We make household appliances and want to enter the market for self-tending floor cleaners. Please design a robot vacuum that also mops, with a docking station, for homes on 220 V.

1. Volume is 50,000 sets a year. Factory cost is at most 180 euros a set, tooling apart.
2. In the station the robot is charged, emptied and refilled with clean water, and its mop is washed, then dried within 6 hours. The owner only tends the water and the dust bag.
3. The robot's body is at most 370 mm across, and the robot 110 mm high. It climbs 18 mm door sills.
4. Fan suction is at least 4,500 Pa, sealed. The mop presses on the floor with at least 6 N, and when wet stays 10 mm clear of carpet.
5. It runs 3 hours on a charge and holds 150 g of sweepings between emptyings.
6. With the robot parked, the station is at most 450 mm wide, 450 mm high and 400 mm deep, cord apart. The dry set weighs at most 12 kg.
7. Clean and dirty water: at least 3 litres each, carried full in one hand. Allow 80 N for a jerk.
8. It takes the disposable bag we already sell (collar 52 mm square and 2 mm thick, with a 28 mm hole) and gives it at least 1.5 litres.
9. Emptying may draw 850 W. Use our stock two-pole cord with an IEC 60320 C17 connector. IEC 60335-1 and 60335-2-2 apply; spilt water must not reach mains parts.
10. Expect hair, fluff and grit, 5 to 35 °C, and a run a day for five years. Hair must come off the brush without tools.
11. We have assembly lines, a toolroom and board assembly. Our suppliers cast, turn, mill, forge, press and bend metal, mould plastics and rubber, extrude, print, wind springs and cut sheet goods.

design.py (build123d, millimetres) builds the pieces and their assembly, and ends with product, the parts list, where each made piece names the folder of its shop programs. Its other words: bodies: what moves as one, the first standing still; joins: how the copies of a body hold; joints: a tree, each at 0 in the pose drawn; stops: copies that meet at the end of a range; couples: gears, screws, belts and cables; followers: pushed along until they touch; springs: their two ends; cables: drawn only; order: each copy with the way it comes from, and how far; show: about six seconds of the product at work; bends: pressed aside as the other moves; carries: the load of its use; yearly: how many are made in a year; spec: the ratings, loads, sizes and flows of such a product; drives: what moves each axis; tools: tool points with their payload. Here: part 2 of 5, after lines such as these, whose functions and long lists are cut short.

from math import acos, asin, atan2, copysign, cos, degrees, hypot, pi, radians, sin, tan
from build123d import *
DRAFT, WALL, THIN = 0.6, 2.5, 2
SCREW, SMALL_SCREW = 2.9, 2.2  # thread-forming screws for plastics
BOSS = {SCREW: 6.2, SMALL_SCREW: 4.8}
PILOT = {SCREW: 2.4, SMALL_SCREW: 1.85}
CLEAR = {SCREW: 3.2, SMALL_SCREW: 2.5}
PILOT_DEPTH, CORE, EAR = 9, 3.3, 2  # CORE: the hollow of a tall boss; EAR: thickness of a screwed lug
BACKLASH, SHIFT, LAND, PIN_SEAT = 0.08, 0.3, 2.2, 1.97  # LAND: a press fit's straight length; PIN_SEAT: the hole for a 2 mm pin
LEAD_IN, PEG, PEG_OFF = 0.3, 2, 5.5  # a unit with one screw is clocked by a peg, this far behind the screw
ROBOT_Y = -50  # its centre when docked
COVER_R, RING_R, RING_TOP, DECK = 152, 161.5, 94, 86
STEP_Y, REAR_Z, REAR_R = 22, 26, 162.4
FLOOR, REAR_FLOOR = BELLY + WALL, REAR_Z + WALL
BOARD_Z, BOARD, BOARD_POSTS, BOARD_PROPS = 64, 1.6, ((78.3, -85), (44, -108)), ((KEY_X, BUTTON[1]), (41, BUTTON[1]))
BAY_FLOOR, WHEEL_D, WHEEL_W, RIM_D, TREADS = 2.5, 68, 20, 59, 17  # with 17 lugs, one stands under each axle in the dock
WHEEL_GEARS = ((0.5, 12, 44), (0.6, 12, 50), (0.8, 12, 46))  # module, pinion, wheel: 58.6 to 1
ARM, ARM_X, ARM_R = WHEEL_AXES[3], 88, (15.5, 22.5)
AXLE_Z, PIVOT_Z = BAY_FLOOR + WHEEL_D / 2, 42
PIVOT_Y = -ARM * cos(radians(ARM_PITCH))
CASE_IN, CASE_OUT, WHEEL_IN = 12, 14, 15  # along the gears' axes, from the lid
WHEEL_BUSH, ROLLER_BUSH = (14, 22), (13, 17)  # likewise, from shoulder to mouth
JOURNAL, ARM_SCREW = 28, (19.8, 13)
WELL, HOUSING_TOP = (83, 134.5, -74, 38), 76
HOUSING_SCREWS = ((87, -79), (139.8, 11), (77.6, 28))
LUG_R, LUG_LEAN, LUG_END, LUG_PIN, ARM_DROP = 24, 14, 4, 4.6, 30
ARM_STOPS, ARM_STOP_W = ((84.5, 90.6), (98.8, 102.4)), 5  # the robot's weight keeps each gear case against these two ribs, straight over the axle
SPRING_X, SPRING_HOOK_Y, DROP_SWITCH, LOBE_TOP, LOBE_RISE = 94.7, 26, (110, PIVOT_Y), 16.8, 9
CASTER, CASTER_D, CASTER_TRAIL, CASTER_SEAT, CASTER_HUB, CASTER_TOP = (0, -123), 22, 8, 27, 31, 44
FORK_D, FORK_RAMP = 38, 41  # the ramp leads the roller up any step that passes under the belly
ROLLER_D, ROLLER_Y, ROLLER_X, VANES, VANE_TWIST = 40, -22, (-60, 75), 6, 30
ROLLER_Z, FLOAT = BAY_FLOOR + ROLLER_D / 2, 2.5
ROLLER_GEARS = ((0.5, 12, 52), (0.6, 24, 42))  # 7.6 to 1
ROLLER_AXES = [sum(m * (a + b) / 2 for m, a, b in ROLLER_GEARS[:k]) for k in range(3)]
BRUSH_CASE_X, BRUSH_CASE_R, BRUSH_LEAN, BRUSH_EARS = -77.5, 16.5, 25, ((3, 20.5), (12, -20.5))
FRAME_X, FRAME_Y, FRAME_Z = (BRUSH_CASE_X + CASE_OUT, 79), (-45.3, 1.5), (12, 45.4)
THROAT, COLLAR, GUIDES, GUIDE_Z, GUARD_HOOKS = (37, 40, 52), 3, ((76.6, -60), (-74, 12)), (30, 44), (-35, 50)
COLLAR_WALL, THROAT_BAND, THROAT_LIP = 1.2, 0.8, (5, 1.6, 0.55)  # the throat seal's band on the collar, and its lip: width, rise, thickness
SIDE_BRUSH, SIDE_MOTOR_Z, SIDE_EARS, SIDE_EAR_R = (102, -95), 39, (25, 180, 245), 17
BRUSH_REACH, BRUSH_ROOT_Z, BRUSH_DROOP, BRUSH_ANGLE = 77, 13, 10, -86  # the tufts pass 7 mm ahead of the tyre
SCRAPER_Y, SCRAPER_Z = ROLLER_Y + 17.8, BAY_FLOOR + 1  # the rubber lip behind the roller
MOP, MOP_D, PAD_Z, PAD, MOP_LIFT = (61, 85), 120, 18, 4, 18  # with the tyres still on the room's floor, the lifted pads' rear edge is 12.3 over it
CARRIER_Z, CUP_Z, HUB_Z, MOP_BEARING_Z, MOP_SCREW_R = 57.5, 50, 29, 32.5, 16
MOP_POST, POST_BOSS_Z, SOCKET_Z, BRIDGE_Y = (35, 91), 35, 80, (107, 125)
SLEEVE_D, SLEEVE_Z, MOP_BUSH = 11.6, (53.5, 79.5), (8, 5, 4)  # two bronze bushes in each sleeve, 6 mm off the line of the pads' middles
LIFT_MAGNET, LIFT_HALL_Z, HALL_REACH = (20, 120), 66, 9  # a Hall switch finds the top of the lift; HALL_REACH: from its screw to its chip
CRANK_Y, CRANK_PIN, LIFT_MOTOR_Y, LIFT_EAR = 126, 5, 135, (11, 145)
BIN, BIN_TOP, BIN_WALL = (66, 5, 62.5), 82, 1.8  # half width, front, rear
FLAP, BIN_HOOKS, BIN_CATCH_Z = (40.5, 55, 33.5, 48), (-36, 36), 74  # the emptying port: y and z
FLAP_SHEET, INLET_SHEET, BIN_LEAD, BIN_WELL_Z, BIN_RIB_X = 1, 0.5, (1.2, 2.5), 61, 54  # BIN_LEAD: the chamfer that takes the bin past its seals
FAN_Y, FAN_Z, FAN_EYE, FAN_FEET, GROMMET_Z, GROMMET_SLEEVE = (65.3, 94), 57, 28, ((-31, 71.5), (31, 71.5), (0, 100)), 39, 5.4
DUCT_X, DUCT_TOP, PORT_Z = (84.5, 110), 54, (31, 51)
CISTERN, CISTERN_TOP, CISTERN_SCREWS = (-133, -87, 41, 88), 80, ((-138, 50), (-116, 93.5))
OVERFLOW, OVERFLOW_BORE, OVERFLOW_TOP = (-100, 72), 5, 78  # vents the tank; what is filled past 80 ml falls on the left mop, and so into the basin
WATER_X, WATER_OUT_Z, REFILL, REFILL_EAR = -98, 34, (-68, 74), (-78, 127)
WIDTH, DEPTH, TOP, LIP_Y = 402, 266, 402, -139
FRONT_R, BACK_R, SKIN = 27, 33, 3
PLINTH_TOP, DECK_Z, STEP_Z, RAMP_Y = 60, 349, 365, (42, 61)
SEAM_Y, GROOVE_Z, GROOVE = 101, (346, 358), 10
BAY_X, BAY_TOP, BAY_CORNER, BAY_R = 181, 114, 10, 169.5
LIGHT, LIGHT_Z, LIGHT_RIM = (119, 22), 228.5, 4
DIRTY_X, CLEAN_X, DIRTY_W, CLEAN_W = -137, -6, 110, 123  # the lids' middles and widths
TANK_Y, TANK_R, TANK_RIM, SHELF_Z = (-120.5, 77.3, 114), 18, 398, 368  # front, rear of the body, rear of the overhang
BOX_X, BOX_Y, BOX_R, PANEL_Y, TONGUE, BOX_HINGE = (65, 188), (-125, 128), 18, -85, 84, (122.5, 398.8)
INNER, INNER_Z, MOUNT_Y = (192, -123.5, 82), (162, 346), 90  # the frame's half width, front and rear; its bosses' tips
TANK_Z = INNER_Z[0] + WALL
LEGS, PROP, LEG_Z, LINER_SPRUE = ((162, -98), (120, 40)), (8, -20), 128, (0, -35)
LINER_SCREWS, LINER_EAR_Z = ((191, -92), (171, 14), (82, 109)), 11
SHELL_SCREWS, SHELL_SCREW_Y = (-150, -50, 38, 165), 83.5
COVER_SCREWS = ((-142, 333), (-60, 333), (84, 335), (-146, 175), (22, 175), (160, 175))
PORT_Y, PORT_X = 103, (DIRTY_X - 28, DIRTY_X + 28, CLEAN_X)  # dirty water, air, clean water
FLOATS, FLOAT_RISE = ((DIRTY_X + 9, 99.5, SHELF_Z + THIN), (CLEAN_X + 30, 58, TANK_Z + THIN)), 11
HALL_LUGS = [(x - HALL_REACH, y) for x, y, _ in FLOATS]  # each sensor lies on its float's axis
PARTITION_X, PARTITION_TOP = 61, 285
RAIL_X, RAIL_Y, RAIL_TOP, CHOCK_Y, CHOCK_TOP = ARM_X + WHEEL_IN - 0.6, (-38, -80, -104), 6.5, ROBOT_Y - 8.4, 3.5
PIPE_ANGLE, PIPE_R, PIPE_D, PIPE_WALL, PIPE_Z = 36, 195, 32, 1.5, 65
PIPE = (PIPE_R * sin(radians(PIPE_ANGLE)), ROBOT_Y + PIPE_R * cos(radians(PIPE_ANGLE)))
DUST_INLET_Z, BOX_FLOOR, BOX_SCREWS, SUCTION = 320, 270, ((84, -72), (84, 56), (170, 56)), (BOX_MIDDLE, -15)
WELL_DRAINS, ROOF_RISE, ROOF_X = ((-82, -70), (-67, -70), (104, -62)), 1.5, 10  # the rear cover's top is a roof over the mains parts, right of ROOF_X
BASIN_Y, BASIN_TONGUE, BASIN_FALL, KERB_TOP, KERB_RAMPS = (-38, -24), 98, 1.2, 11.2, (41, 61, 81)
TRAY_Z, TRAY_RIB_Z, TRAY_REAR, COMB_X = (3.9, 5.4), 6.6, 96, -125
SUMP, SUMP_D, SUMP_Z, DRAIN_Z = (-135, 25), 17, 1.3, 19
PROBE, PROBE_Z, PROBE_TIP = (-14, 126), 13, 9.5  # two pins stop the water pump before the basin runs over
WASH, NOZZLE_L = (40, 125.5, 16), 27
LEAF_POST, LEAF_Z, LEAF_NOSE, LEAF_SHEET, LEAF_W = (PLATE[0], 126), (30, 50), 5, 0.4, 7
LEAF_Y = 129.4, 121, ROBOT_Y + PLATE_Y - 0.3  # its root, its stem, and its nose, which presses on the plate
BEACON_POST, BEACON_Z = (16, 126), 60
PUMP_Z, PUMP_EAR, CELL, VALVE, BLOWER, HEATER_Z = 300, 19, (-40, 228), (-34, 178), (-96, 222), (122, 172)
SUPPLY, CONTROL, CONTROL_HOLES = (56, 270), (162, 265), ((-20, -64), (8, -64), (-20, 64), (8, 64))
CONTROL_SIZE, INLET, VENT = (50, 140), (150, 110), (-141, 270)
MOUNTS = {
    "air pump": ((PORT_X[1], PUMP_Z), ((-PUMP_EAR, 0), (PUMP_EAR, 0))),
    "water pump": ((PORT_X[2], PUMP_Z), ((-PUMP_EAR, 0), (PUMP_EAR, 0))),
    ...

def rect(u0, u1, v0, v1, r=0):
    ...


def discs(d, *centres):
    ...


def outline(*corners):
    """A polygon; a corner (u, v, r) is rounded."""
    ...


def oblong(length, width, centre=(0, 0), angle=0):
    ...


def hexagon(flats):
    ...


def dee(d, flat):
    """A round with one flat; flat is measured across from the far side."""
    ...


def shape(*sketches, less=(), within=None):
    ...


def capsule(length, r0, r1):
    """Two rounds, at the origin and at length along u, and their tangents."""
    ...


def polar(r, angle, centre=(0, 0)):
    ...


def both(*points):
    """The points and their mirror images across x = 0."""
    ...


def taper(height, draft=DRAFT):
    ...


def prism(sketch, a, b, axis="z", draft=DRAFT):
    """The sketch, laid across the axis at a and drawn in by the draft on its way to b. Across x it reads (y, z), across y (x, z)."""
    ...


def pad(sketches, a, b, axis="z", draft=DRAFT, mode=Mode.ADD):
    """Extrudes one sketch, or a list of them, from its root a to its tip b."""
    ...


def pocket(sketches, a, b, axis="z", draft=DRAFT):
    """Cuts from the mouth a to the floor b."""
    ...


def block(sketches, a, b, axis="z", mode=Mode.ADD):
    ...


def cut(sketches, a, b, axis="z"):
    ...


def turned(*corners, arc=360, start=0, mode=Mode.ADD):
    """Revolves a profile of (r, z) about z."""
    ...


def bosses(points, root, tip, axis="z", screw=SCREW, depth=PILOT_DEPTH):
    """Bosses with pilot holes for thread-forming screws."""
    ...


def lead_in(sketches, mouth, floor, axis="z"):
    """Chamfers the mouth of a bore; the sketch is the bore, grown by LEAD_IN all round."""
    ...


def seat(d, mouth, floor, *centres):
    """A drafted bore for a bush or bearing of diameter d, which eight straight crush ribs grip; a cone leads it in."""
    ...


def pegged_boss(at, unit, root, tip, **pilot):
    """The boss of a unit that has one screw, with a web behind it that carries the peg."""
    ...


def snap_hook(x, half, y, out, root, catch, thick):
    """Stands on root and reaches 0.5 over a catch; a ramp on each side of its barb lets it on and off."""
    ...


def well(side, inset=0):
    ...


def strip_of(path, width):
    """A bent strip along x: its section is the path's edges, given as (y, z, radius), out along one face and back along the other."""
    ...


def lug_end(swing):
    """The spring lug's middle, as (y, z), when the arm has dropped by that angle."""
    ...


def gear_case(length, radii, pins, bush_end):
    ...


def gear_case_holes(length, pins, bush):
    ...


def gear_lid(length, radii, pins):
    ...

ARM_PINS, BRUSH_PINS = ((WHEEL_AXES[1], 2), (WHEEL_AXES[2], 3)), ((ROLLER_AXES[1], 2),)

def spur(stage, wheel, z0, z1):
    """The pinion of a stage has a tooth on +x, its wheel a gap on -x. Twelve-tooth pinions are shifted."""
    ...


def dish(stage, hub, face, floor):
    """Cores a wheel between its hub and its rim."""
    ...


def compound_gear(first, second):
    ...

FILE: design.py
def output_shaft(bush, end, draft=DRAFT):
    pad(discs(9.1), 5.8, 1.2)
    pad(discs(11.7), 5.8, bush[0] - 0.2)
    pad(discs(9.92), bush[0] - 0.2, bush[1] + 0.3, draft=0.5)
    pad(hexagon(8.1), bush[1] + 0.3, end, draft=draft)


def make_output_gear():
    with BuildPart() as p:
        spur(WHEEL_GEARS[2], True, 6, 10.8)
        dish(WHEEL_GEARS[2], 11, 6, 8.8)
        output_shaft(WHEEL_BUSH, WHEEL_IN + WHEEL_W - THIN)
        pocket(discs(5.55), 1.2, 22)
        pocket(discs(PILOT[SCREW]), WHEEL_IN + WHEEL_W - THIN, WHEEL_IN + WHEEL_W - THIN - PILOT_DEPTH)
    return p.part


def make_wheel():
    face = WHEEL_IN + WHEEL_W
    with BuildPart() as p:
        pad(discs(RIM_D), face, WHEEL_IN)
        pocket(discs(RIM_D - 4), WHEEL_IN, face - THIN)
        pad([Rot(Z=a) * rect(10.5, RIM_D / 2 - 1.5, -0.75, 0.75) for a in range(0, 360, 60)], face - THIN, face - 10)
        pad(discs(23.4), face - THIN, WHEEL_IN + 2)  # the labyrinth round the bush's boss
        pocket(discs(19.8), WHEEL_IN + 2, face - THIN)
        pad(discs(13), face - THIN, WHEEL_BUSH[1] + 0.3)
        pocket(hexagon(8.2), WHEEL_BUSH[1] + 0.3, face - THIN)
        cut(discs(CLEAR[SCREW]), face - THIN, face)
    return p.part


def make_tyre():
    middle, r = WHEEL_IN + WHEEL_W / 2, WHEEL_D / 2
    with BuildPart() as p:
        for end in (WHEEL_IN, WHEEL_IN + WHEEL_W):
            pad(discs(WHEEL_D - 6), middle, end)  # the gaps between the lugs let a sill's edge in
            pad([Rot(Z=360 * k / TREADS) * shape(rect(r - 4, r + 1, -2.5, 2.5), within=discs(WHEEL_D)) for k in range(TREADS)], middle, end)
        pocket(discs(RIM_D), WHEEL_IN + WHEEL_W, WHEEL_IN)
    return p.part


def make_right_housing():
    roof, x0 = HOUSING_TOP - THIN, WELL[0] + 1.5
    with BuildPart() as p:
        pad(well(1), PIVOT_Z, HOUSING_TOP)
        block([Pos(*at) * Rot(Z=way) * capsule(6, 4, 4) for at, way in zip(HOUSING_SCREWS, (75, 180, 0))], PIVOT_Z, PIVOT_Z + EAR)
        pocket(well(1, WALL - 0.2), PIVOT_Z, roof)
        # The upper stop: two ribs on the gear case, and props over them that take a load on the deck straight to the wheel
        for a, b in ARM_STOPS:
            pad(rect(a, b, -ARM_STOP_W / 2, ARM_STOP_W / 2), roof, AXLE_Z + ARM_R[1] - taper(max(a - ARM_X, 0)))
            pad(rect(a, b, -ARM_STOP_W / 2, ARM_STOP_W / 2), HOUSING_TOP, DECK - 0.1)
        # The lower stop, the spring's hook and the drop switch's boss
        rear = lug_end(ARM_DROP)[0] + LUG_END
        pad(rect(x0, ARM_X + WALL, rear - 0.1, rear + 2.4), roof, PIVOT_Z + LUG_R - 2.5)
        pad(rect(SPRING_X - 1.5, SPRING_X + 1.5, SPRING_HOOK_Y - 0.1, WELL[3] - 2), roof, PIVOT_Z + LUG_R - 6.5)
        pad(discs(BOSS[SMALL_SCREW], (DROP_SWITCH[0] + 11, DROP_SWITCH[1])), roof, roof - 4.5)
        # The spring's loop drops over a finger that a notch parts from the rib
        cut(rect(SPRING_X - 2, SPRING_X + 2, SPRING_HOOK_Y - 1, SPRING_HOOK_Y + 5.6), roof, roof - 4.5)
        pocket(rect(SPRING_X - 2, SPRING_X + 2, SPRING_HOOK_Y + 3.5, SPRING_HOOK_Y + 5.6), roof - 4.5, lug_end(0)[1] - 0.7)
        cut([rect(SPRING_X - 3.9, SPRING_X + 3.9, PIVOT_Y - 9, SPRING_HOOK_Y + 5.6, 1), rect(DROP_SWITCH[0] - 6.7, DROP_SWITCH[0] + 6.7, DROP_SWITCH[1] - 3.2, DROP_SWITCH[1] + 3.2)], roof, HOUSING_TOP)
        cut(discs(PILOT[SMALL_SCREW], (DROP_SWITCH[0] + 11, DROP_SWITCH[1])), HOUSING_TOP, HOUSING_TOP - 5.4)
        cut(discs(CLEAR[SCREW], *HOUSING_SCREWS), PIVOT_Z, PIVOT_Z + EAR)
        cut(discs(JOURNAL + 0.4, (PIVOT_Y, PIVOT_Z)), WELL[0] - 1, WELL[1] + 1, "x")
    return p.part


def make_left_housing():
    with BuildPart() as p:
        add(mirror(make_right_housing(), Plane.YZ, mode=Mode.PRIVATE))
    return p.part


# ---------------------------------------------------------------- caster, about its stem
def make_caster_fork():
    under, nose = CASTER_SEAT - 3, FORK_D / 2
    foot = polar(CASTER_D / 2 - 0.5, -90 - FORK_RAMP, (CASTER_TRAIL, CASTER_D / 2))  # the ramp ends just inside the roller's tread
    with BuildPart() as p:
        pad([*(rect(side * 6.3, side * 9.1, -nose, CASTER_TRAIL + 6) for side in (-1, 1)), rect(-1.2, 1.2, -nose, CASTER_TRAIL - CASTER_D / 2 - 1.2)], under, 4.5)
        pad(discs(FORK_D), under, 0, mode=Mode.INTERSECT)
        cut(outline(foot, polar(2 * nose, 180 - FORK_RAMP, foot), (-2 * nose, 0), (foot[0], 0)), -nose, nose, "x")
        block(discs(FORK_D), under, CASTER_SEAT - 1)
        pad(discs(9.4), under, under - 0.7)
        pad(discs(9.4), CASTER_SEAT - 1, CASTER_HUB - 0.1)
        cut(discs(4.94), under - 2, CASTER_HUB)
        lead_in(discs(4.94 + 2 * LEAD_IN), under - 0.7, under)
        cut(discs(2.96, (CASTER_TRAIL, CASTER_D / 2)), -10, 10, "x")
    return p.part


def make_caster_roller():
    r = CASTER_D / 2
    with BuildPart() as p:
        turned((1.6, -6), (3.4, -6), (3.5, -1), (r - 2.6, -1), (r - 2.5, -5.6), (r - 0.6, -5.6, 1), (r, 0), (r - 0.6, 5.6, 1), (r - 2.5, 5.6), (r - 2.6, 1), (3.5, 1), (3.4, 6), (1.6, 6))
    return p.part


STEM_PROFILE = (0, CASTER_SEAT - 4.7), (3.8, CASTER_SEAT - 4.7), (3.8, CASTER_SEAT - 3.7), (2.5, CASTER_SEAT - 3.7), (2.5, CASTER_TOP + 2.5), (2.1, CASTER_TOP + 3), (0, CASTER_TOP + 3)
STEM_GROOVE = 4, CASTER_TOP + 0.2, CASTER_TOP + 0.95  # for an E-clip DIN 6799-4


def make_caster_stem():
    with BuildPart() as p:
        turned(*STEM_PROFILE)
        cut(shape(discs(6), less=[discs(STEM_GROOVE[0])]), *STEM_GROOVE[1:])
    return p.part


# ---------------------------------------------------------------- brush unit
BRUSH_MOTOR = polar(ROLLER_AXES[2], 90 + BRUSH_LEAN, (ROLLER_Y, ROLLER_Z))
BRUSH_CASE = Plane((BRUSH_CASE_X, *BRUSH_MOTOR), x_dir=(0, *polar(1, BRUSH_LEAN - 90)), z_dir=(1, 0, 0)).location
FRAME_EARS = [tuple((BRUSH_CASE * Pos(*e)).position)[1:] for e in BRUSH_EARS]


def tunnel(inset, bottom):
    (y0, y1), top = FRAME_Y, FRAME_Z[1] - inset
    lean = taper(top - FRAME_Z[0])
    return outline((y0 + inset, bottom), (y0 + inset + lean, top, 22.3 - inset), (y1 - inset - lean, top, 6 - inset), (y1 - inset, bottom))


def throat(grow):
    return rect(-THROAT[0] - grow, THROAT[0] + grow, THROAT[1] - grow, THROAT[2] + grow, 1.5 + grow)


def make_brush_frame():
    (x0, x1), (y0, y1), (z0, z1) = FRAME_X, FRAME_Y, FRAME_Z
    with BuildPart() as p:
        block(tunnel(0, z0), x0, x1, "x")
        pad(rect(x0, x1, -99, 99), z0, z1 + 1, mode=Mode.INTERSECT)
        pad(rect(-THROAT[0] - 5.5, THROAT[0] + 5.5, -20, y1, 2), z0, THROAT[2] + 4.5)
        pad(throat(COLLAR_WALL), y1 - 1, y1 + COLLAR, "y")
        # Lugs for the gear case, sleeves on the two guide posts, catches for the guard
        (ay, az), (by, bz) = FRAME_EARS
        pad(rect(x0, x0 + 3, ay - 4.5, ay + 4.5), z0, az + 4)
        pad(rect(x0, x0 + 3, by - 3.6, y0 + 3), z0, bz + 4)
        (fx, fy), (rx, ry) = GUIDES
        block([rect(fx - 4, fx + 1.8, fy, y0 + 3), outline((rx - 2, ry - 3), (x0 + 0.5, -4), (x0 + 3.5, 0), (rx + 3, ry + 3))], GUIDE_Z[0], GUIDE_Z[0] + 3)
        pad(rect(fx - 4.4, fx + 2.2, y0, y0 + 4), z0, GUIDE_Z[0] + 3)
        pad(discs(10.6, *GUIDES), *GUIDE_Z)
        pad([rect(x - 5, x + 5, a, b) for x in GUARD_HOOKS for a, b in ((y0 - 0.9, y0 + 1), (y1 - 1, y1 + 0.9))], z0, z0 + 10)
        pad([rect(x + s * 4.2, x + s * 6, y0 - 2.6, y0 + 1) for x in GUARD_HOOKS for s in (-1, 1)], z0, z0 + 8)
        with BuildPart(mode=Mode.SUBTRACT):
            block(tunnel(THIN, z0), x0, x1 + 1, "x")
            pad(rect(x0 + THIN, x1 + 5, -99, 99), z0, z1, mode=Mode.INTERSECT)
        pocket(rect(-THROAT[0] - 3.5, THROAT[0] + 3.5, -18, y1 - THIN, 1), z0, THROAT[2] + 2.5)
        pocket(discs(7, *GUIDES), *GUIDE_Z)
        cut(outline((ROLLER_Y - 9.8, z0 - 1), (ROLLER_Y - 9.5, ROLLER_Z + 9.5, 9), (ROLLER_Y + 9.5, ROLLER_Z + 9.5, 9), (ROLLER_Y + 9.8, z0 - 1)), x0 - 1, x0 + 4, "x")
        cut(discs(CLEAR[SMALL_SCREW], *FRAME_EARS), x0 - 1, x0 + 4, "x")
        cut(throat(0), y1 - 4, y1 + COLLAR, "y")
    return p.part


def make_brush_guard():
    (x0, x1), (y0, y1), z0 = FRAME_X, FRAME_Y, FRAME_Z[0]
    with BuildPart() as p:
        block(rect(x0 + 0.3, x1 + 2.2, y0 - 6, y1 + 3.4, 3), z0, z0 - WALL)
        chamfer(p.edges().group_by(Axis.Z)[0], 1.2)
        block(rect(x1 + 0.2, x1 + 2, ROLLER_Y - 12, ROLLER_Y + 12), z0, z0 + 3)
        cut(rect(ROLLER_X[0] - 0.7, ROLLER_X[1] + 0.7, ROLLER_Y - 17.8, SCRAPER_Y, 1), z0, z0 - WALL)
        pad(rect(*ROLLER_X, SCRAPER_Y + 1, SCRAPER_Y + 2.6), z0 - WALL, z0 - 5)  # carries the scraper
        for x in GUARD_HOOKS:
            for y, out in ((y0 - 1, -1), (y1 + 1, 1)):
                cut(rect(x - 4.5, x + 4.5, y, y - out * 2), z0, z0 - WALL)
                snap_hook(x, 4, y, out, z0, z0 + 10, 1.5)
    return p.part


def make_scraper():
    with BuildPart() as p:
        block(rect(*ROLLER_X, SCRAPER_Z, FRAME_Z[0] - WALL, 0.5), SCRAPER_Y, SCRAPER_Y + 1, "y")
    return p.part


def brush_ears():
    return [Pos(x, 0) * Rot(Z=copysign(90, y)) * capsule(abs(y), 3, 3) for x, y in BRUSH_EARS]


def make_brush_gear_case():
    with BuildPart() as p:
        pad(brush_ears(), 0, CASE_OUT)
        gear_case(ROLLER_AXES[2], (BRUSH_CASE_R, BRUSH_CASE_R), BRUSH_PINS, ROLLER_BUSH[1])
        gear_case_holes(ROLLER_AXES[2], BRUSH_PINS, ROLLER_BUSH)
        for face, floor in ((0, 5.2), (CASE_OUT, CASE_OUT - 7.2)):
            pocket(discs(PILOT[SMALL_SCREW], *BRUSH_EARS), face, floor)
    return p.part


def make_brush_gear_lid():
    with BuildPart() as p:
        block(brush_ears(), 0, -THIN)
        gear_lid(ROLLER_AXES[2], (BRUSH_CASE_R, BRUSH_CASE_R), BRUSH_PINS)
        cut(discs(CLEAR[SMALL_SCREW], *BRUSH_EARS), 0, -THIN)
    return p.part


def make_brush_idler():
    with BuildPart() as p:
        compound_gear(*ROLLER_GEARS)
        cut(shape(discs(10.6), less=[discs(5)]), 1.2, 4.2)
    return p.part


def make_roller_gear():
    with BuildPart() as p:
        spur(ROLLER_GEARS[1], True, 1.6, 5.8)
        dish(ROLLER_GEARS[1], 9, 1.6, 3.8)
        output_shaft(ROLLER_BUSH, CASE_IN + 9.7, 3)  # short and tapered, so that the roller tilts off it
        pocket(discs(5.55), 1.2, CASE_IN + 4)
        pocket(discs(3.5), CASE_IN + 9.7, CASE_IN + 5.5)
    return p.part


ROLLER_HALF = (ROLLER_X[1] - ROLLER_X[0]) / 2


def make_roller_core():
    with BuildPart() as p:
        for end in (-ROLLER_HALF, ROLLER_HALF):
            pad(discs(16), 0, end)
        pocket(hexagon(8.3), -ROLLER_HALF, -ROLLER_HALF + 10)
        pocket(discs(7.9), -ROLLER_HALF + 10, -1)
        seat(11, ROLLER_HALF, ROLLER_HALF - 5)  # for a bearing 685
        pocket(discs(9.4), ROLLER_HALF - 5, 1)
    return p.part


def make_roller_vanes():
    """A sleeve with chevron vanes that sweep toward the middle."""
    with BuildPart() as p:
        pad(discs(19.6), 0, ROLLER_HALF)
        vanes = [Rot(Z=360 * k / VANES) * shape(outline((7, -1.2), (22, -0.55), (22, 0.55), (7, 1.2)), within=discs(ROLLER_D)) for k in range(VANES)]
        add([Solid.extrude_linear_with_rotation(v.face(), (0, 0, 0), (0, 0, ROLLER_HALF), VANE_TWIST) for v in vanes])
        pocket(discs(16), 0, ROLLER_HALF)
        mirror(about=Plane.XY)
    return p.part


def make_roller_cap():
    x = FRAME_X[1]
    with BuildPart() as p:
        block(tunnel(THIN + 0.2, FRAME_Z[0]), x, x - WALL, "x")
        block(discs(6.8, (ROLLER_Y, ROLLER_Z)), x - WALL, ROLLER_X[1], "x")
        block(discs(5.04, (ROLLER_Y, ROLLER_Z)), ROLLER_X[1], ROLLER_X[1] - 5, "x")
        pocket(discs(2.4, (ROLLER_Y, ROLLER_Z)), x, x - 7, "x")
    return p.part


def make_throat_seal():
    """A band of 40 Shore A that is stretched round the frame's collar. Its thin lip wipes the bin so lightly that the brush unit sinks by its own weight."""
    (width, rise, thick), stretch = THROAT_LIP, 0.15
    root, rim, flare = FRAME_Y[1] + COLLAR, throat(COLLAR_WALL + width), degrees(atan2(width, rise))
    with BuildPart() as p:
        block(throat(COLLAR_WALL + THROAT_BAND), FRAME_Y[1], root, "y")
        pad(rim, root + rise - thick, root - thick, "y", flare)
        block(rim, root + rise - thick, root + rise, "y")
        pocket(rim, root + rise, root - 0.1, "y", flare)
        cut(throat(COLLAR_WALL - stretch), FRAME_Y[1], root + rise, "y")
    return p.part


def tuft_place(k):
    return Rot(Z=120 * k) * Pos(0, 0, BRUSH_ROOT_Z) * Rot(Y=BRUSH_DROOP)


def make_brush_hub():
    with BuildPart() as p:
        pad(discs(11), BRUSH_ROOT_Z + 1, SIDE_MOTOR_Z - 7)
        turned((0, BRUSH_ROOT_Z - 2.5), (11, BRUSH_ROOT_Z - 2.5), (10.6, BRUSH_ROOT_Z + 1.5), (0, BRUSH_ROOT_Z + 1.5))
        for k in range(3):
            add(tuft_place(k) * prism(rect(8, 40, -3.6, 3.6, 1), -1, 2.2)[0])
            add(tuft_place(k) * prism(rect(14, 42, -2.1, 2.1), -2, 1, draft=0)[0], mode=Mode.SUBTRACT)
        pocket(dee(6.15, 5.6), SIDE_MOTOR_Z - 7, SIDE_MOTOR_Z - 17)
        pocket(discs(6), BRUSH_ROOT_Z - 2.5, SIDE_MOTOR_Z - 19)
        cut(discs(2.8), SIDE_MOTOR_Z - 19, SIDE_MOTOR_Z - 17)
    return p.part


# ---------------------------------------------------------------- mops
MOP_SCREWS = [polar(MOP_SCREW_R, a) for a in (0, 120, 240)]


def make_mop_carrier():
    top, (x, y), (front, rear), (px, py) = CARRIER_Z + WALL, MOP, BRIDGE_Y, MOP_POST
    half, rib = ((px - 9, front, 5), (px - 7, py), (x - 19, y + 2), (x + 16, y + 8), (48, rear, 6)), front + 6
    with BuildPart() as p:
        block(shape(outline(*half, *((-u, *rest) for u, *rest in half[::-1])), discs(15, *both(MOP_POST))), CARRIER_Z, top)
        pad([rect(-px - 5, px + 5, rib - 1, rib + 1), *(outline((s * (px + 4), rib - 1.4), (s * (px + 5), rib + 1), (s * (x - 10), y + 17.6), (s * (x - 11.6), y + 16.2)) for s in (-1, 1))], top, top + 9)
        pad(discs(43.4, *both(MOP)), top, CUP_Z)
        pad(discs(25.8, *both(MOP)), CUP_Z, HUB_Z)
        pad(discs(8.6, LIFT_MAGNET), top, top + 3)
        for end in SLEEVE_Z:
            pad(discs(SLEEVE_D, *both(MOP_POST)), top, end)
        pocket(discs(38.8, *both(MOP)), top + 10, CUP_Z + WALL)
        pocket(discs(22, *both(MOP)), HUB_Z, MOP_BEARING_Z - 0.5, draft=1)  # for the lip seal
        seat(21, MOP_BEARING_Z - 0.5, MOP_BEARING_Z + 5, *both(MOP))  # for a bearing 6801
        pocket(discs(19.5, *both(MOP)), CUP_Z + WALL, MOP_BEARING_Z + 5, draft=1)
        cut(discs(3.3, *((side * x + u, y + v) for side in (-1, 1) for u, v in MOP_SCREWS)), CUP_Z, CUP_Z + WALL)
        cut(discs(6.1, LIFT_MAGNET), top + 3, top)
        seat(MOP_BUSH[0], SLEEVE_Z[0], SLEEVE_Z[0] + MOP_BUSH[2], *both(MOP_POST))
        seat(MOP_BUSH[0], SLEEVE_Z[1], SLEEVE_Z[1] - MOP_BUSH[2], *both(MOP_POST))
        pocket(discs(6.8, *both(MOP_POST)), SLEEVE_Z[1] - MOP_BUSH[2], SLEEVE_Z[0])
    return p.part


def make_mop_spindle():
    collar = MOP_BEARING_Z + 5
    with BuildPart() as p:
        pad(discs(12.04), collar - LAND, HUB_Z - 1, draft=1)
        block(discs(12.04), collar - LAND, collar)
        pad(discs(14.6), collar + 1.5, collar, draft=3)
        pad(discs(11.6), collar + 1.5, CUP_Z + 1)
        pocket(hexagon(8.25), HUB_Z - 1, collar - 1.5)
        cut(discs(5.92), collar - 1.5, collar + 1.5)
        cut(dee(5.92, 5.42), collar + 3.5, collar + 6.3)
        pocket(dee(6.2, 5.7), CUP_Z + 1, collar + 6.3)
    return p.part


MOP_STEM_TOP = MOP_BEARING_Z + 1.65


def make_mop_disc():
    z = PAD_Z + PAD
    with BuildPart() as p:
        turned((0, z), (MOP_D / 2 - 1, z), (MOP_D / 2 - 1.1, z + 3.2), (MOP_D / 2 - 2.7, z + 3.2), (MOP_D / 2 - 2.8, z + THIN), (0, z + THIN))
        block([Rot(Z=a) * rect(3, MOP_D / 2 - 2.4, -0.7, 0.7) for a in range(0, 360, 60)], z + THIN, z + 3.1)
        pad(hexagon(8.1), z + THIN, MOP_STEM_TOP)
        cut(discs(PILOT[SMALL_SCREW]), MOP_STEM_TOP, MOP_STEM_TOP - 7.2)
        cut([discs(4), *(oblong(18, 7, polar(35, a), a + 90) for a in range(30, 360, 60))], z, z + 3)
    return p.part


def make_lift_crank():
    throw = MOP_LIFT / 2
    with BuildPart() as p:
        block(capsule(throw, 4, 3.2), 0, 3)
        pad(discs(7.4), 3, LIFT_MOTOR_Y - CRANK_Y - 1)
        pad(discs(CRANK_PIN + 0.1, (throw, 0)), 0, -8)
        cut(dee(2.96, 2.46), LIFT_MOTOR_Y - CRANK_Y, 1.2)
        lead_in(dee(2.96 + 2 * LEAD_IN, 2.46 + 2 * LEAD_IN), LIFT_MOTOR_Y - CRANK_Y - 1, 0)
        pocket(discs(2.2, (throw, 0)), 3, -5)
    return p.part


# ---------------------------------------------------------------- bin, emptying duct and water tank
def bin_outline(inset):
    return rect(-BIN[0] + inset, BIN[0] - inset, BIN[1] + inset, BIN[2] - inset, 4.5 - inset)


FILTER, FILTER_Y = (46, 34, 80), (BIN[2] - 13.8, BIN[2] - 4.8)  # half width, bottom, top
BIN_ENDS = (BIN[1], -1), (BIN[2], 1)


def flap_outline(grow):
    """The emptying flap, as (y, z); it is glued along its top."""
    return rect(FLAP[0] - 1.5 - grow, FLAP[1] + 1.5 + grow, FLAP[2] - 1.5 - grow, FLAP[3] + 3.6 + grow, 1 + grow)


def flap_seat():
    """The floor of the flap's recess, which keeps it just under the bin's side."""
    return BIN[0] - taper(BIN_TOP - FLAP[2]) - FLAP_SHEET - 0.1


def make_bin():
    knee = REAR_FLOOR + BIN_LEAD[1]
    with BuildPart() as p:
        pad(bin_outline(0), BIN_TOP, knee)
        pad(bin_outline(taper(BIN_TOP - knee)), knee, REAR_FLOOR, draft=degrees(atan2(*BIN_LEAD)))
        pocket(bin_outline(BIN_WALL), BIN_TOP, REAR_FLOOR + BIN_WALL)
        pad(rect(flap_seat() - BIN_WALL, BIN[0] - 1.4, FLAP[0] - 3.4, FLAP[1] + 3), REAR_FLOOR + BIN_WALL, FLAP[3] + 5.5)
        # The filter stands in a channel across the outlet
        for side in (-1, 1):
            pad(outline(*((side * x, y) for x, y in ((FILTER[0] - 4, FILTER_Y[0] - 2.9), (FILTER[0] + 2.9, FILTER_Y[0] - 2.9), (FILTER[0] + 2.9, BIN[2] - 1), (FILTER[0] - 4, BIN[2] - 1)))), REAR_FLOOR + 1, BIN_TOP - 2.2)
        block(rect(-FILTER[0], FILTER[0], FILTER_Y[0] + 3, FILTER_Y[0] + 5), REAR_FLOOR + 1, FILTER[1])
        pocket(rect(-FILTER[0] - 0.6, FILTER[0] + 0.6, FILTER_Y[0] - 0.6, BIN[2] - BIN_WALL), BIN_TOP, FILTER[1])
        block([rect(s * (FILTER[0] - 2), s * (FILTER[0] - 0.6), FILTER_Y[0] - 1, FILTER_Y[0]) for s in (-1, 1)], FILTER[1], BIN_TOP - 2.2)  # press its seal on the rear wall
        pad([rect(x - 4, x + 4, y - out * 1, y + out * 0.9) for x in BIN_HOOKS for y, out in BIN_ENDS], BIN_TOP, BIN_CATCH_Z)
        cut(throat(0), BIN[1] - 1, BIN[1] + 4, "y")
        cut(discs(FAN_EYE, (0, FAN_Z)), BIN[2] - 4, BIN[2] + 1, "y")
        cut(rect(*FLAP, 2), BIN[0] - 5, BIN[0] + 1, "x")
        cut(flap_outline(0.3), flap_seat(), BIN[0] + 1, "x")
    return p.part


def make_bin_lid():
    with BuildPart() as p:
        block(bin_outline(0), BIN_TOP, BIN_TOP + BIN_WALL)
        block(shape(bin_outline(BIN_WALL), less=[bin_outline(BIN_WALL + 1.3)]), BIN_TOP, BIN_TOP - 2)
        pad([rect(x - 0.9, x + 0.9, BIN[1] + 12, BIN[2] - 12, 0.5) for x in (-30, 30)], BIN_TOP + BIN_WALL, DECK + 3)  # finger grips
        for x in BIN_HOOKS:
            for y, out in BIN_ENDS:
                block(rect(x - 5, x + 5, y - out, y + out * 2.4, 0.6), BIN_TOP, BIN_TOP + BIN_WALL)
                cut(rect(x - 3.3, x + 3.3, y - out * 0.7, y + out), BIN_TOP, BIN_TOP + BIN_WALL)
                snap_hook(x, 3, y + out, out, BIN_TOP, BIN_CATCH_Z, 1.3)
    return p.part


def make_filter_seal():
    half, z0, z1 = FILTER
    with BuildPart() as p:
        block(shape(rect(-half, half, z0, z1, 1), less=[rect(6 - half, half - 6, z0 + 6, z1 - 6, 1)]), FILTER_Y[1], FILTER_Y[1] + 4, "y")  # squeezed by 1 at the top and 1.5 at the bottom
    return p.part


def make_emptying_flap():
    with BuildPart() as p:
        block(flap_outline(0), 0, FLAP_SHEET)
    return p.part


def make_inlet_flap():
    """Hangs inside the bin's inlet by its glued top edge; the air lifts it, and it keeps the dirt in a bin that is carried."""
    with BuildPart() as p:
        block(rect(-THROAT[0] - 2, THROAT[0] + 2, THROAT[1] - 2, THROAT[2] + 6, 1), 0, INLET_SHEET, "y")
    return p.part


def duct_plan(inset):
    x0, x1 = DUCT_X[0] + inset, DUCT_X[1] - inset
    mouth, front, rear = BIN[0] + 1.3 - 2 * inset, FLAP[0] - 4.4 + inset, FLAP[1] + 5 - inset
    return outline((mouth, front), (78 - inset / 2, front), (82 - inset / 2, WELL[3] + 1 + inset), (x1, WELL[3] + 1 + inset, 18 - inset), (x1, 160), (x0, 160), (x0, rear, 8 + inset), (mouth, rear))


def make_emptying_duct():
    with BuildPart() as p:
        pad(duct_plan(0), REAR_FLOOR, DUCT_TOP)
        pocket(duct_plan(THIN), REAR_FLOOR, DUCT_TOP - THIN)
        pad(discs(2 * REAR_R), REAR_FLOOR, DUCT_TOP, mode=Mode.INTERSECT)
    return p.part


def mouth_seal_corners():
    """An arch round the emptying duct's mouth, as (y, z)."""
    front, rear, roof = FLAP[0] - 4.4 + THIN, FLAP[1] + 5 - THIN, DUCT_TOP - THIN
    return (front - 3, REAR_FLOOR), (front, REAR_FLOOR), (front, roof), (rear, roof), (rear, REAR_FLOOR), (rear + 3, REAR_FLOOR), (rear + 3, roof + 3), (front - 3, roof + 3)


def make_mouth_seal():
    with BuildPart() as p:
        block(outline(*mouth_seal_corners()), 0, 2.5)
    return p.part


def cistern_outline(inset):
    x0, x1, y0, y1 = CISTERN
    return rect(x0 + inset, x1 - inset, y0 + inset, y1 - inset, 7 - inset)


CISTERN_BARBS = (WATER_X, WATER_OUT_Z), (WATER_X, REFILL[1])


def make_water_tank():
    with BuildPart() as p:
        (ax, ay), (bx, by) = CISTERN_SCREWS
        block([oblong(14, 8, (ax + 3, ay)), oblong(14, 8, (bx, by - 3), 90)], CISTERN_TOP - EAR, CISTERN_TOP)
        pad(cistern_outline(0), CISTERN_TOP, REAR_FLOOR)
        pad(discs(3.9, *CISTERN_BARBS), CISTERN[3] - 1.5, CISTERN[3] + 6, "y")
        pocket(cistern_outline(THIN), CISTERN_TOP, REAR_FLOOR + THIN)
        pad(discs(OVERFLOW_BORE + 4.2, OVERFLOW), REAR_FLOOR + THIN, OVERFLOW_TOP)
        pad(discs(OVERFLOW_BORE + 3.2, OVERFLOW), REAR_FLOOR, REAR_Z)
        pocket(discs(OVERFLOW_BORE + 2 * taper(OVERFLOW_TOP - REAR_Z), OVERFLOW), REAR_Z, OVERFLOW_TOP)
        cut(discs(1.9, *CISTERN_BARBS), CISTERN[3] - 4, CISTERN[3] + 6, "y")
        cut(discs(CLEAR[SCREW], *CISTERN_SCREWS), CISTERN_TOP - EAR, CISTERN_TOP)
    return p.part


def make_water_tank_lid():
    with BuildPart() as p:
        block(cistern_outline(0), CISTERN_TOP, CISTERN_TOP + THIN)
        block(shape(cistern_outline(THIN + 0.1), less=[cistern_outline(THIN + 1.4)]), CISTERN_TOP, CISTERN_TOP - 2)
    return p.part


# ---------------------------------------------------------------- the station's body
def footprint(z, inset=0):
    """The station's outline at a height; it tapers by the draft."""
    inset += taper(z)
    x, y = WIDTH / 2 - inset, DEPTH / 2 - inset
    return outline((-x, -y, FRONT_R - inset), (x, -y, FRONT_R - inset), (x, y, BACK_R - inset), (-x, y, BACK_R - inset))


def deck_profile(below):
    return outline((-150, 0), (150, 0), (150, STEP_Z - below), (RAMP_Y[1] + below / 3, STEP_Z - below, 10 - below), (RAMP_Y[0] + below / 3, DECK_Z - below, 10 + below), (-150, DECK_Z - below))


def tank_outline(width, rear, inset=0):
    half = width / 2 - 4 - inset
    return rect(-half, half, TANK_Y[0] + inset, rear - inset, TANK_R - inset)


def box_outline(front, rear, inset=0, rear_r=4, side=0):
    x0, x1 = BOX_X[0] + inset + side, BOX_X[1] - inset - side
    return outline((x0, front + inset, BOX_R - inset), (x1, front + inset, BOX_R - inset), (x1, rear, rear_r), (x0, rear, rear_r))


def make_station_shell():
    cap, eave = STEP_Z - SKIN, GROOVE_Z[0] + ROOF_RISE + 0.2
    with BuildPart() as p:
        pad(footprint(PLINTH_TOP), PLINTH_TOP, STEP_Z + 1)
        pad(deck_profile(0), -WIDTH, WIDTH, "x", 0, Mode.INTERSECT)
        fillet([e for e in p.edges() if e.bounding_box().min.Z > DECK_Z - 1 and e.bounding_box().size.X < WIDTH - 20], 2)
        with BuildPart(mode=Mode.SUBTRACT):
            pad(footprint(PLINTH_TOP, SKIN), PLINTH_TOP, STEP_Z)
            pad(deck_profile(SKIN), -WIDTH, WIDTH, "x", 0, Mode.INTERSECT)
        # Open behind for the rear cover; above that a neck leaves the groove for the cord
        pocket(rect(-WIDTH, WIDTH, SEAM_Y - taper(GROOVE_Z[1] - PLINTH_TOP), 150), PLINTH_TOP, GROOVE_Z[1])
        with BuildPart():
            pad(shape(footprint(cap, GROOVE), within=rect(-WIDTH, WIDTH, SEAM_Y - 2, 150)), cap, eave)
            pocket(footprint(cap, GROOVE + 2.3), GROOVE_Z[0], cap)
        pad([rect(side * (WIDTH / 2 - 15.5), side * (WIDTH / 2 - 6), SEAM_Y - 2.6, SEAM_Y - 0.2) for side in (-1, 1)], cap, GROOVE_Z[0] + 0.2)
        pegged_boss(HALL_LUGS[0], FLOATS[0], cap, cap - 6, screw=SMALL_SCREW, depth=6)
        # Bay, light ring, the three modules, their ports and the screws
        lean = taper(BAY_TOP - PLINTH_TOP)
        cut(outline((-BAY_X, PLINTH_TOP), (BAY_X, PLINTH_TOP), (BAY_X - lean, BAY_TOP, BAY_CORNER), (lean - BAY_X, BAY_TOP, BAY_CORNER)), -DEPTH, -100, "y")
        cut(oblong(*LIGHT, (0, LIGHT_Z), 90), -DEPTH, -120, "y")
        pocket([Pos(x, 0) * tank_outline(w, TANK_Y[1], -0.3) for x, w in ((DIRTY_X, DIRTY_W), (CLEAN_X, CLEAN_W))] + [box_outline(BOX_Y[0], TANK_Y[1] + 0.5, -0.2)], STEP_Z + 1, DECK_Z - SKIN - 1)
        cut([discs(13, *((x, PORT_Y) for x in PORT_X)), discs(CLEAR[SCREW], *((x, SHELL_SCREW_Y) for x in SHELL_SCREWS))], cap, STEP_Z)
    return p.part


def cover_face(z):
    return DEPTH / 2 - taper(z)


INLET_FACE, INLET_SCREWS = cover_face(INLET[1]) - 0.6, [(INLET[0], INLET[1] + v) for v in (-20, 20)]

def make_rear_cover():
    top, front, rear = GROOVE_Z[0] + ROOF_RISE, SEAM_Y + 0.2, DEPTH / 2
    foot = front - taper(top - PLINTH_TOP)  # its side edges follow the shell's
    with BuildPart() as p:
        # Its top runs in under the shell's neck and falls outward, so that water in the groove runs off behind
        pad(footprint(PLINTH_TOP), PLINTH_TOP, top)
        block(outline((foot, PLINTH_TOP), (front, PLINTH_TOP), (rear, PLINTH_TOP + taper(rear - front)), (rear, GROOVE_Z[0]), (front, top)), -WIDTH, WIDTH, "x", Mode.INTERSECT)
        with BuildPart(mode=Mode.SUBTRACT):
            pad(footprint(PLINTH_TOP, WALL), PLINTH_TOP, top)
            block(outline((foot - 1, 0), (rear, 0), (rear, GROOVE_Z[0] - WALL), (front, top - WALL), (foot - 1, top - WALL)), -WIDTH, WIDTH, "x", Mode.INTERSECT)
        cut(outline((-182, SEAM_Y - 1), (ROOF_X, SEAM_Y - 1), (ROOF_X - 5, PORT_Y + 7), (-177, PORT_Y + 7)), top - 5, top + 1)  # clears the ports' hoses
        for x, z in COVER_SCREWS:
            pad(discs(11.6, (x, z)), cover_face(z) - 1, MOUNT_Y, "y")
        pad(rect(INLET[0] - 20, INLET[0] + 20, INLET[1] - 27, INLET[1] + 27, 4), INLET_FACE - 1, INLET_FACE - 2.6, "y")
        pad(discs(BOSS[SCREW], *INLET_SCREWS), INLET_FACE - 2, INLET_FACE - 10, "y")
        cut(rect(INLET[0] - 18.5, INLET[0] + 18.5, INLET[1] - 25.5, INLET[1] + 25.5, 3), INLET_FACE, DEPTH, "y")
        cut([discs(PILOT[SCREW], *INLET_SCREWS)], INLET_FACE, INLET_FACE - 8.5, "y")
        cut(rect(INLET[0] - 16, INLET[0] + 16, INLET[1] - 13.75, INLET[1] + 13.75, 2), INLET_FACE, INLET_FACE - 4, "y")  # IEC 60320 C18 with fuse: 27.5 x 32
        pocket(discs(7.4, *COVER_SCREWS), DEPTH / 2, MOUNT_Y + EAR, "y")
        cut(discs(CLEAR[SCREW], *COVER_SCREWS), MOUNT_Y, MOUNT_Y + EAR, "y")
        # Exhausts of the air pump and the suction motor, and intake of the blower
        cut(discs(6.8, VENT), DEPTH / 2, DEPTH / 2 - 9, "y")
        cut([oblong(44, 3, (x + 7 * k, z), 90) for x, z, n in ((34, 135, 9), (34, 185, 9), (BLOWER[0] - 21, BLOWER[1], 7)) for k in range(n)], DEPTH / 2, DEPTH / 2 - 7, "y")
    return p.part


PIPES = both(PIPE)


def basin(inset):
    """The basin's outline, and its tongue, which reaches forward between the tyres."""
    tongue = rect(inset - BASIN_TONGUE, BASIN_TONGUE - inset, BASIN_Y[0] + inset, 0, 6 - inset)
    return [shape(rect(-200, 200, BASIN_Y[1] + inset, 200), within=discs(2 * (BAY_R - 0.3 - inset), (0, ROBOT_Y))), tongue]


def basin_floor(x):
    """It falls to the comb, behind which the sump lies."""
    return BAY_FLOOR + BASIN_FALL * (x - COMB_X) / (BAY_R - COMB_X)


def make_plinth():
    with BuildPart() as p:
        pad(footprint(0), 0, PLINTH_TOP)
        pocket(footprint(PLINTH_TOP, 2.1), PLINTH_TOP, BAY_FLOOR)
        pocket(rect(-BAY_X, BAY_X, -DEPTH, -100), PLINTH_TOP, BAY_FLOOR)
        # The lip in front, with its ramp
        block(outline((-195, -120), (-178, LIP_Y, 16), (178, LIP_Y, 16), (195, -120)), 0, BAY_FLOOR)
        cut(outline((LIP_Y - 1, 1.1), (LIP_Y + 6, BAY_FLOOR), (LIP_Y + 6, BAY_FLOOR + 1), (LIP_Y - 1, BAY_FLOOR + 1)), -WIDTH / 2, WIDTH / 2, "x")
        # Ribs, whose tips locate the shell and the rear cover
        x, y = WIDTH / 2 - 2, DEPTH / 2 - 2
        with BuildPart():
            pad([rect(s * (x - 8), s * x, v - 1.3, v + 1.3) for s in (-1, 1) for v in (-70, -10, 50, 90)] + [rect(u - 1.3, u + 1.3, y - 7, y) for u in (-150, -74, 74, 135)], 1, PLINTH_TOP + 5)
            with BuildPart(mode=Mode.SUBTRACT):
                block(footprint(0, -5), PLINTH_TOP, PLINTH_TOP + 6)
                pocket(footprint(PLINTH_TOP, SKIN + 0.15), PLINTH_TOP, PLINTH_TOP + 6)
        bosses(both(*LINER_SCREWS), BAY_FLOOR, LINER_EAR_Z)
        posts = [*((at, LEAF_Z[0]) for at in both(LEAF_POST)), (BEACON_POST, BEACON_Z), (PROBE, PROBE_Z)]
        for (u, v), tip in posts:
            pad(rect(u - BOSS[SCREW] / 2 - taper(tip), u + BOSS[SCREW] / 2 + taper(tip), v, y + 0.2), 1, tip - 1)
        bosses(both(LEAF_POST), BAY_FLOOR, LEAF_Z[0], depth=PILOT_DEPTH + 1)
        pegged_boss(BEACON_POST, (0, BEACON_POST[1]), BAY_FLOOR, BEACON_Z, depth=PILOT_DEPTH + 1)
        bosses([PROBE], BAY_FLOOR, PROBE_Z)
        for at, tip in posts[:-1]:
            pocket(discs(CORE + 2 * taper(tip), at), 0, tip - PILOT_DEPTH - 2.5)
        pad([rect(u - 3, u + 3, LEAF_Y[0] + 0.1 - taper(LEAF_Z[0]), y + 0.4) for u, _ in both(LEAF_POST)], 1, LEAF_Z[0] + 1.2)  # keep the leaves from turning
        # The basin with its sump; ramps lead a sagging pad over the kerb
        front = BASIN_Y[0]
        with BuildPart():
            pad([rect(x - 1, x + 1, front - 9, front + 1) for u in KERB_RAMPS for x in (-u, u)], BAY_FLOOR, KERB_TOP)
            cut(outline((front + 0.5, KERB_TOP), (front - 10, KERB_TOP - 5.5), (front - 10, KERB_TOP)), -BASIN_TONGUE, BASIN_TONGUE, "x")
        pad(basin(0), BAY_FLOOR, KERB_TOP)
        with BuildPart(mode=Mode.SUBTRACT):
            pad(basin(THIN), KERB_TOP, BAY_FLOOR)
            block(outline((-BAY_R, BAY_FLOOR), (COMB_X, BAY_FLOOR), (BAY_R, basin_floor(BAY_R)), (BAY_R, KERB_TOP), (-BAY_R, KERB_TOP)), front, DEPTH, "y", Mode.INTERSECT)
        pocket(discs(SUMP_D, SUMP), BAY_FLOOR, SUMP_Z, draft=30)
        # Rails between the wheels centre the robot on its ports; chocks help the wheel drives to hold it against the contacts and seals
        rear, knee, nose = RAIL_Y
        for s in (-1, 1):
            pad(outline(*((s * (RAIL_X - u), v) for u, v in ((0, rear), (0, knee), (9, nose), (11, nose), (2, knee), (2, rear)))), BAY_FLOOR, RAIL_TOP)
            block(outline((CHOCK_Y + 3, BAY_FLOOR), (CHOCK_Y, CHOCK_TOP), (CHOCK_Y - 1.5, CHOCK_TOP), (CHOCK_Y - 9, BAY_FLOOR)), s * (RAIL_X - 1), s * (RAIL_X + WHEEL_W + 2), "x")
        block([shape(discs(31.1, c), less=[discs(28, c)]) for c in PIPES], BAY_FLOOR, BAY_FLOOR + 3)
    return p.part


def bay_plan(grow):
    r, x = BAY_R + grow, BAY_X + grow
    u, v = polar(r, 12, (0, ROBOT_Y))
    with BuildSketch() as s:
        with BuildLine():
            Polyline((-u, v), (-x, -85), (-x, -DEPTH), (x, -DEPTH), (x, -85), (u, v))
            ThreePointArc((u, v), (0, ROBOT_Y + r), (-u, v))
        make_face()
    return s.sketch


def liner_holes():
    """The three nozzles and the beacon's window, as (x, z)."""
    return [discs(6.1, *both((WASH[0], WASH[2])), REFILL), rect(-7, 7, BEACON_Z + 4, BEACON_Z + 12, 2)]


def notch(half, top):
    return outline((-half - taper(top), 0), (half + taper(top), 0), (half, top, 1.5), (-half, top, 1.5))


def radially(side):
    """At a pipe's axis, with -y toward the robot's centre."""
    return Pos(side * PIPE[0], PIPE[1]) * Rot(Z=-side * PIPE_ANGLE)


def make_bay_liner():
    roof = BAY_TOP + WALL
    with BuildPart() as p:
        pad(bay_plan(WALL), BAY_FLOOR, roof)
        for x, y in both(*LINER_SCREWS):
            block(Pos(x, y) * Rot(Z=degrees(atan2(ROBOT_Y - y, -x))) * capsule(12, 4, 4), LINER_EAR_Z, LINER_EAR_Z + EAR)
        pocket(bay_plan(0), BAY_FLOOR, BAY_TOP)
        pad([rect(-170, 170, y - 0.9, y + 0.9) for y in (LEGS[0][1], ROBOT_Y)] + [rect(-135, 135, LEGS[1][1] - 0.9, LEGS[1][1] + 0.9)], roof, roof + 8)
        bosses(both(*LEGS), roof, LEG_Z)
        pad([discs(11, PROP), discs(5.4, LINER_SPRUE)], roof, LEG_Z)
        pocket(discs(7, PROP), LEG_Z, roof)
        pad(footprint(BAY_FLOOR, SKIN + 0.7), BAY_FLOOR, LEG_Z + 1, mode=Mode.INTERSECT)
        cut(discs(CLEAR[SCREW], *both(*LINER_SCREWS)), LINER_EAR_Z, LINER_EAR_Z + EAR)
        for side, half, top in ((1, 16.6, 56), (-1, 14.6, 26)):
            add(radially(side) * prism(notch(half, top), -10, -35, "y", 0)[0], mode=Mode.SUBTRACT)
        cut([*(Pos(x, 0) * notch(5, LEAF_Z[1] + 8) for x, _ in both(LEAF_POST)), Pos(PROBE[0], 0) * notch(5.2, PROBE_Z + 7)], 110, 125, "y")
        cut(Pos(SUMP[1], 0) * notch(6, DRAIN_Z + 6.5), -140, -165, "x")
        cut(liner_holes(), 95, DEPTH / 2, "y")
    return p.part


MOUNT_SCREWS = {name: [(x + u, z + v) for u, v in holes] for name, ((x, z), holes) in MOUNTS.items()}


def frame_holes():
    """The suction motor's exhaust, and the ways of its cable and the front loom, as (x, z)."""
    return [*(oblong(26, 5, (x, 184), 90) for x in range(69, 124, 9)), discs(13, (145, 184), (70, 240))]


def make_inner_frame():
    (x, y0, y1), (z0, z1) = INNER, INNER_Z
    tub = lambda inset: outline((inset - x, y0 + inset, 18 - inset), (x - inset, y0 + inset, 18 - inset), (x - inset, y1 - inset, 8 - inset), (inset - x, y1 - inset, 8 - inset))
    mounts = [*COVER_SCREWS, *(at for points in MOUNT_SCREWS.values() for at in points)]
    tabs = [(u, SHELL_SCREW_Y) for u in SHELL_SCREWS]
    with BuildPart() as p:
        pad(tub(0), z1, z0)
        pad([discs(20, *both(*LEGS)), discs(11, PROP)], z0, LEG_Z)
        pad(discs(BOSS[SCREW] + 0.3, *mounts), y1 - 3, MOUNT_Y, "y")
        pad([rect(-150, 90, z - 0.9, z + 0.9) for z in (232, 275, 316)], y1 - 3, y1 + 0.8, "y")
        block([rect(u - 6, u + 6, y1 - 1, v + 3.6, 1) for u, v in tabs], z1 - 3, z1)
        pocket(tub(2.8), z1, TANK_Z)
        bosses(tabs, z1, STEP_Z - SKIN)
        pad(rect(-76.5, -73.5, y0 + 3.2, y1 - 3.2), TANK_Z, TANK_Z + 50)
        # The partition keeps water, and a hand in the empty well, from the mains motor
        with BuildPart():
            pad(rect(PARTITION_X - 2.1, PARTITION_X + 2.1, y0 - 5, y1 + 5), TANK_Z, PARTITION_TOP)
            pad(tub(1), z1, z0, mode=Mode.INTERSECT)
        # The suction motor's seat, and the dust box's pillars
        pad(discs(73, SUCTION), TANK_Z, TANK_Z + 5)
        pocket(discs(69, SUCTION), TANK_Z + 5, TANK_Z)
        pad(discs(16, *BOX_SCREWS), TANK_Z, BOX_FLOOR - 10)
        bosses(BOX_SCREWS, BOX_FLOOR - 10, BOX_FLOOR)
        pocket(discs(11.5, *BOX_SCREWS), z0, BOX_FLOOR - 12.5)
        pocket(discs(15.4, *both(*LEGS)), TANK_Z, LEG_Z + EAR)
        pocket(discs(6, PROP), TANK_Z, LEG_Z + WALL)
        cut(discs(9, (DIRTY_X, PROP[1]), (CLEAN_X, PROP[1])), TANK_Z, TANK_Z - 0.4)  # room for the tanks' gate marks
        cut(discs(6, *WELL_DRAINS), TANK_Z, z0)  # let a spill out of each well, far from the mains
        pegged_boss(HALL_LUGS[1], FLOATS[1], z0, z0 - 6, screw=SMALL_SCREW, depth=6)
        cut(discs(CLEAR[SCREW], *both(*LEGS)), LEG_Z, LEG_Z + EAR)
        cut(discs(PILOT[SCREW], *mounts), MOUNT_Y, MOUNT_Y - 8.4, "y")
        cut(frame_holes(), y1 - 8, y1 + 2, "y")
        cut(outline((PIPE[0] - 18.6, z1 + 1), (PIPE[0] - 18, DUST_INLET_Z - 18, 17), (PIPE[0] + 18, DUST_INLET_Z - 18, 17), (PIPE[0] + 18.6, z1 + 1)), y1 - 8, y1 + 2, "y")
    return p.part


def make_light_ring():
    with BuildPart() as p:
        block(oblong(LIGHT[0] - 0.2, LIGHT[1] - 0.2, angle=90), 0, SKIN, "y")
        block(oblong(LIGHT[0] + 5, LIGHT[1] + 5, angle=90), SKIN, SKIN + 1.2, "y")
        cut(oblong(LIGHT[0] - 2 * LIGHT_RIM, LIGHT[1] - 2 * LIGHT_RIM, angle=90), 0, 1.5, "y")
        cut(oblong(LIGHT[0] - 3, LIGHT[1] - 3, angle=90), SKIN, SKIN + 1.2, "y")
    return p.part


def make_light_insert():
    with BuildPart() as p:
        block(oblong(LIGHT[0] - 2 * LIGHT_RIM - 0.2, LIGHT[1] - 2 * LIGHT_RIM - 0.2, angle=90), 0, 1.5, "y")
    return p.part


def make_wash_tray():
    """The washboard. It lies in the basin and lifts out, inside the reach of the nozzles."""
    (z0, z1), pads, inset = TRAY_Z, both((MOP[0], ROBOT_Y + MOP[1])), THIN + 0.5
    front, rear = BASIN_Y[1] + inset, ROBOT_Y + ((BAY_R - 0.3 - inset) ** 2 - (COMB_X - 1) ** 2) ** 0.5
    teeth, pitch = 24, (rear - front - 2) / 23
    with BuildPart() as p:
        block(shape(shape(*basin(inset), within=shape(discs(2 * BAY_R - 9.6, (0, ROBOT_Y)), within=rect(COMB_X + 2, -COMB_X, -200, TRAY_REAR))), rect(COMB_X - 1, COMB_X + 4, front, rear)), z0, z1)
        for x in (COMB_X + 15, 0, -COMB_X - 15):
            pad(discs(3, (x, -10), (x, 60)), z0, basin_floor(x))
        # Scraper ribs under each pad, with slots between them for the dirt
        for x, y in pads:
            pad([Pos(x, y) * Rot(Z=a) * oblong(46, 1.8, (32, 0)) for a in range(30, 360, 60)], z1, TRAY_RIB_Z)
            cut([Pos(x, y) * Rot(Z=a) * oblong(32, 12, (34, 0)) for a in range(0, 360, 60)], z0, z1)
        # The comb strains all that goes to the sump, from kerb to kerb; two baffles turn the jets down into the basin
        comb = [rect(COMB_X - 1, COMB_X + 1, front + k * pitch, front + k * pitch + 2) for k in range(teeth)]
        pad(comb, z1, KERB_TOP)
        pad(comb, z0, BAY_FLOOR + 0.1)
        pad([rect(x - 5, x + 5, TRAY_REAR - 1.9, TRAY_REAR - 0.1) for x in (-WASH[0], WASH[0])], z1, WASH[2] + 4)
        pad(oblong(24, 1.8, (0, BASIN_Y[1])), z1, KERB_TOP - 0.5)  # grip
    return p.part


def make_leaf_contact():
    t, (z0, z1), (back, y, tip) = LEAF_SHEET, LEAF_Z, LEAF_Y
    with BuildPart() as p:
        strip_of(((back, z0), (y - t, z0, 4 * t), (y - t, z1, 3 * t), (tip, z1, 4 * t), (tip, z1 + LEAF_NOSE), (tip + t, z1 + LEAF_NOSE), (tip + t, z1 + t, 3 * t), (y, z1 + t, 4 * t), (y, z0 + t, 3 * t), (back, z0 + t)), LEAF_W)
        cut(discs(CLEAR[SCREW], (0, LEAF_POST[1])), z0, z0 + t)
    return p.part


def make_control_board():
    with BuildPart() as p:
        block(rect(-CONTROL_SIZE[0] / 2, CONTROL_SIZE[0] / 2, -CONTROL_SIZE[1] / 2, CONTROL_SIZE[1] / 2, 2), 0, BOARD)
        cut(discs(CLEAR[SCREW], *((-u, v) for u, v in CONTROL_HOLES)), 0, BOARD)
    return p.part


# ---------------------------------------------------------------- the station's air and water ways
DUST_SNOUT, AIR_SNOUT, SNOUT_HALF, SOCKET = (PORT_Z[0] - THIN, PORT_Z[1] + THIN, 26.5), (KERB_TOP + 1.3, REAR_Z - 0.5, 30), 14, 10  # bottom, top, reach


def snout_mouth(snout):
    return rect(THIN - SNOUT_HALF, SNOUT_HALF - THIN, snout[0] + THIN, snout[1] - THIN, 1.5)


def pipe_foot(snout):
    z0, z1, reach = snout
    with BuildPart() as p:
        for end in (BAY_FLOOR, PIPE_Z):
            pad(discs(PIPE_D + 4.8), z0, end)
        pad(rect(-SNOUT_HALF, SNOUT_HALF, -reach, 0), z0, z1)
        pocket(discs(PIPE_D + 0.2), PIPE_Z, PIPE_Z - SOCKET)
        pocket(discs(PIPE_D - 1.4), PIPE_Z - SOCKET, z0 + THIN)
        pocket(discs(PIPE_D - 0.7), BAY_FLOOR, z0)
        cut(snout_mouth(snout), -reach - 1, -5, "y")
    return p.part


def make_dust_nozzle():
    return pipe_foot(DUST_SNOUT)


def make_air_nozzle():
    return pipe_foot(AIR_SNOUT)


def make_dust_port_seal():
    with BuildPart() as p:
        block(shape(rect(-SNOUT_HALF - 2, SNOUT_HALF + 2, DUST_SNOUT[0] - 2, DUST_SNOUT[1] + 2, 3), less=[snout_mouth(DUST_SNOUT)]), -DUST_SNOUT[2], -DUST_SNOUT[2] - 5, "y")
    return p.part


ELBOW_Z, ELBOW_FACE = DUST_INLET_Z - 28, INNER[2] - 2.6 - PIPE[1]
DUST_PIPE_Z, AIR_PIPE_Z = (PIPE_Z - SOCKET, ELBOW_Z + SOCKET), (PIPE_Z - SOCKET, HEATER_Z[0] + SOCKET)


def tube(outer, inner, z0, z1):
    with BuildPart() as p:
        block(shape(discs(outer), less=[discs(inner)]), z0, z1)
    return p.part


def make_dust_pipe():
    return tube(PIPE_D, PIPE_D - 2 * PIPE_WALL, *DUST_PIPE_Z)


def make_air_pipe():
    return tube(PIPE_D, PIPE_D - 2 * PIPE_WALL, *AIR_PIPE_Z)
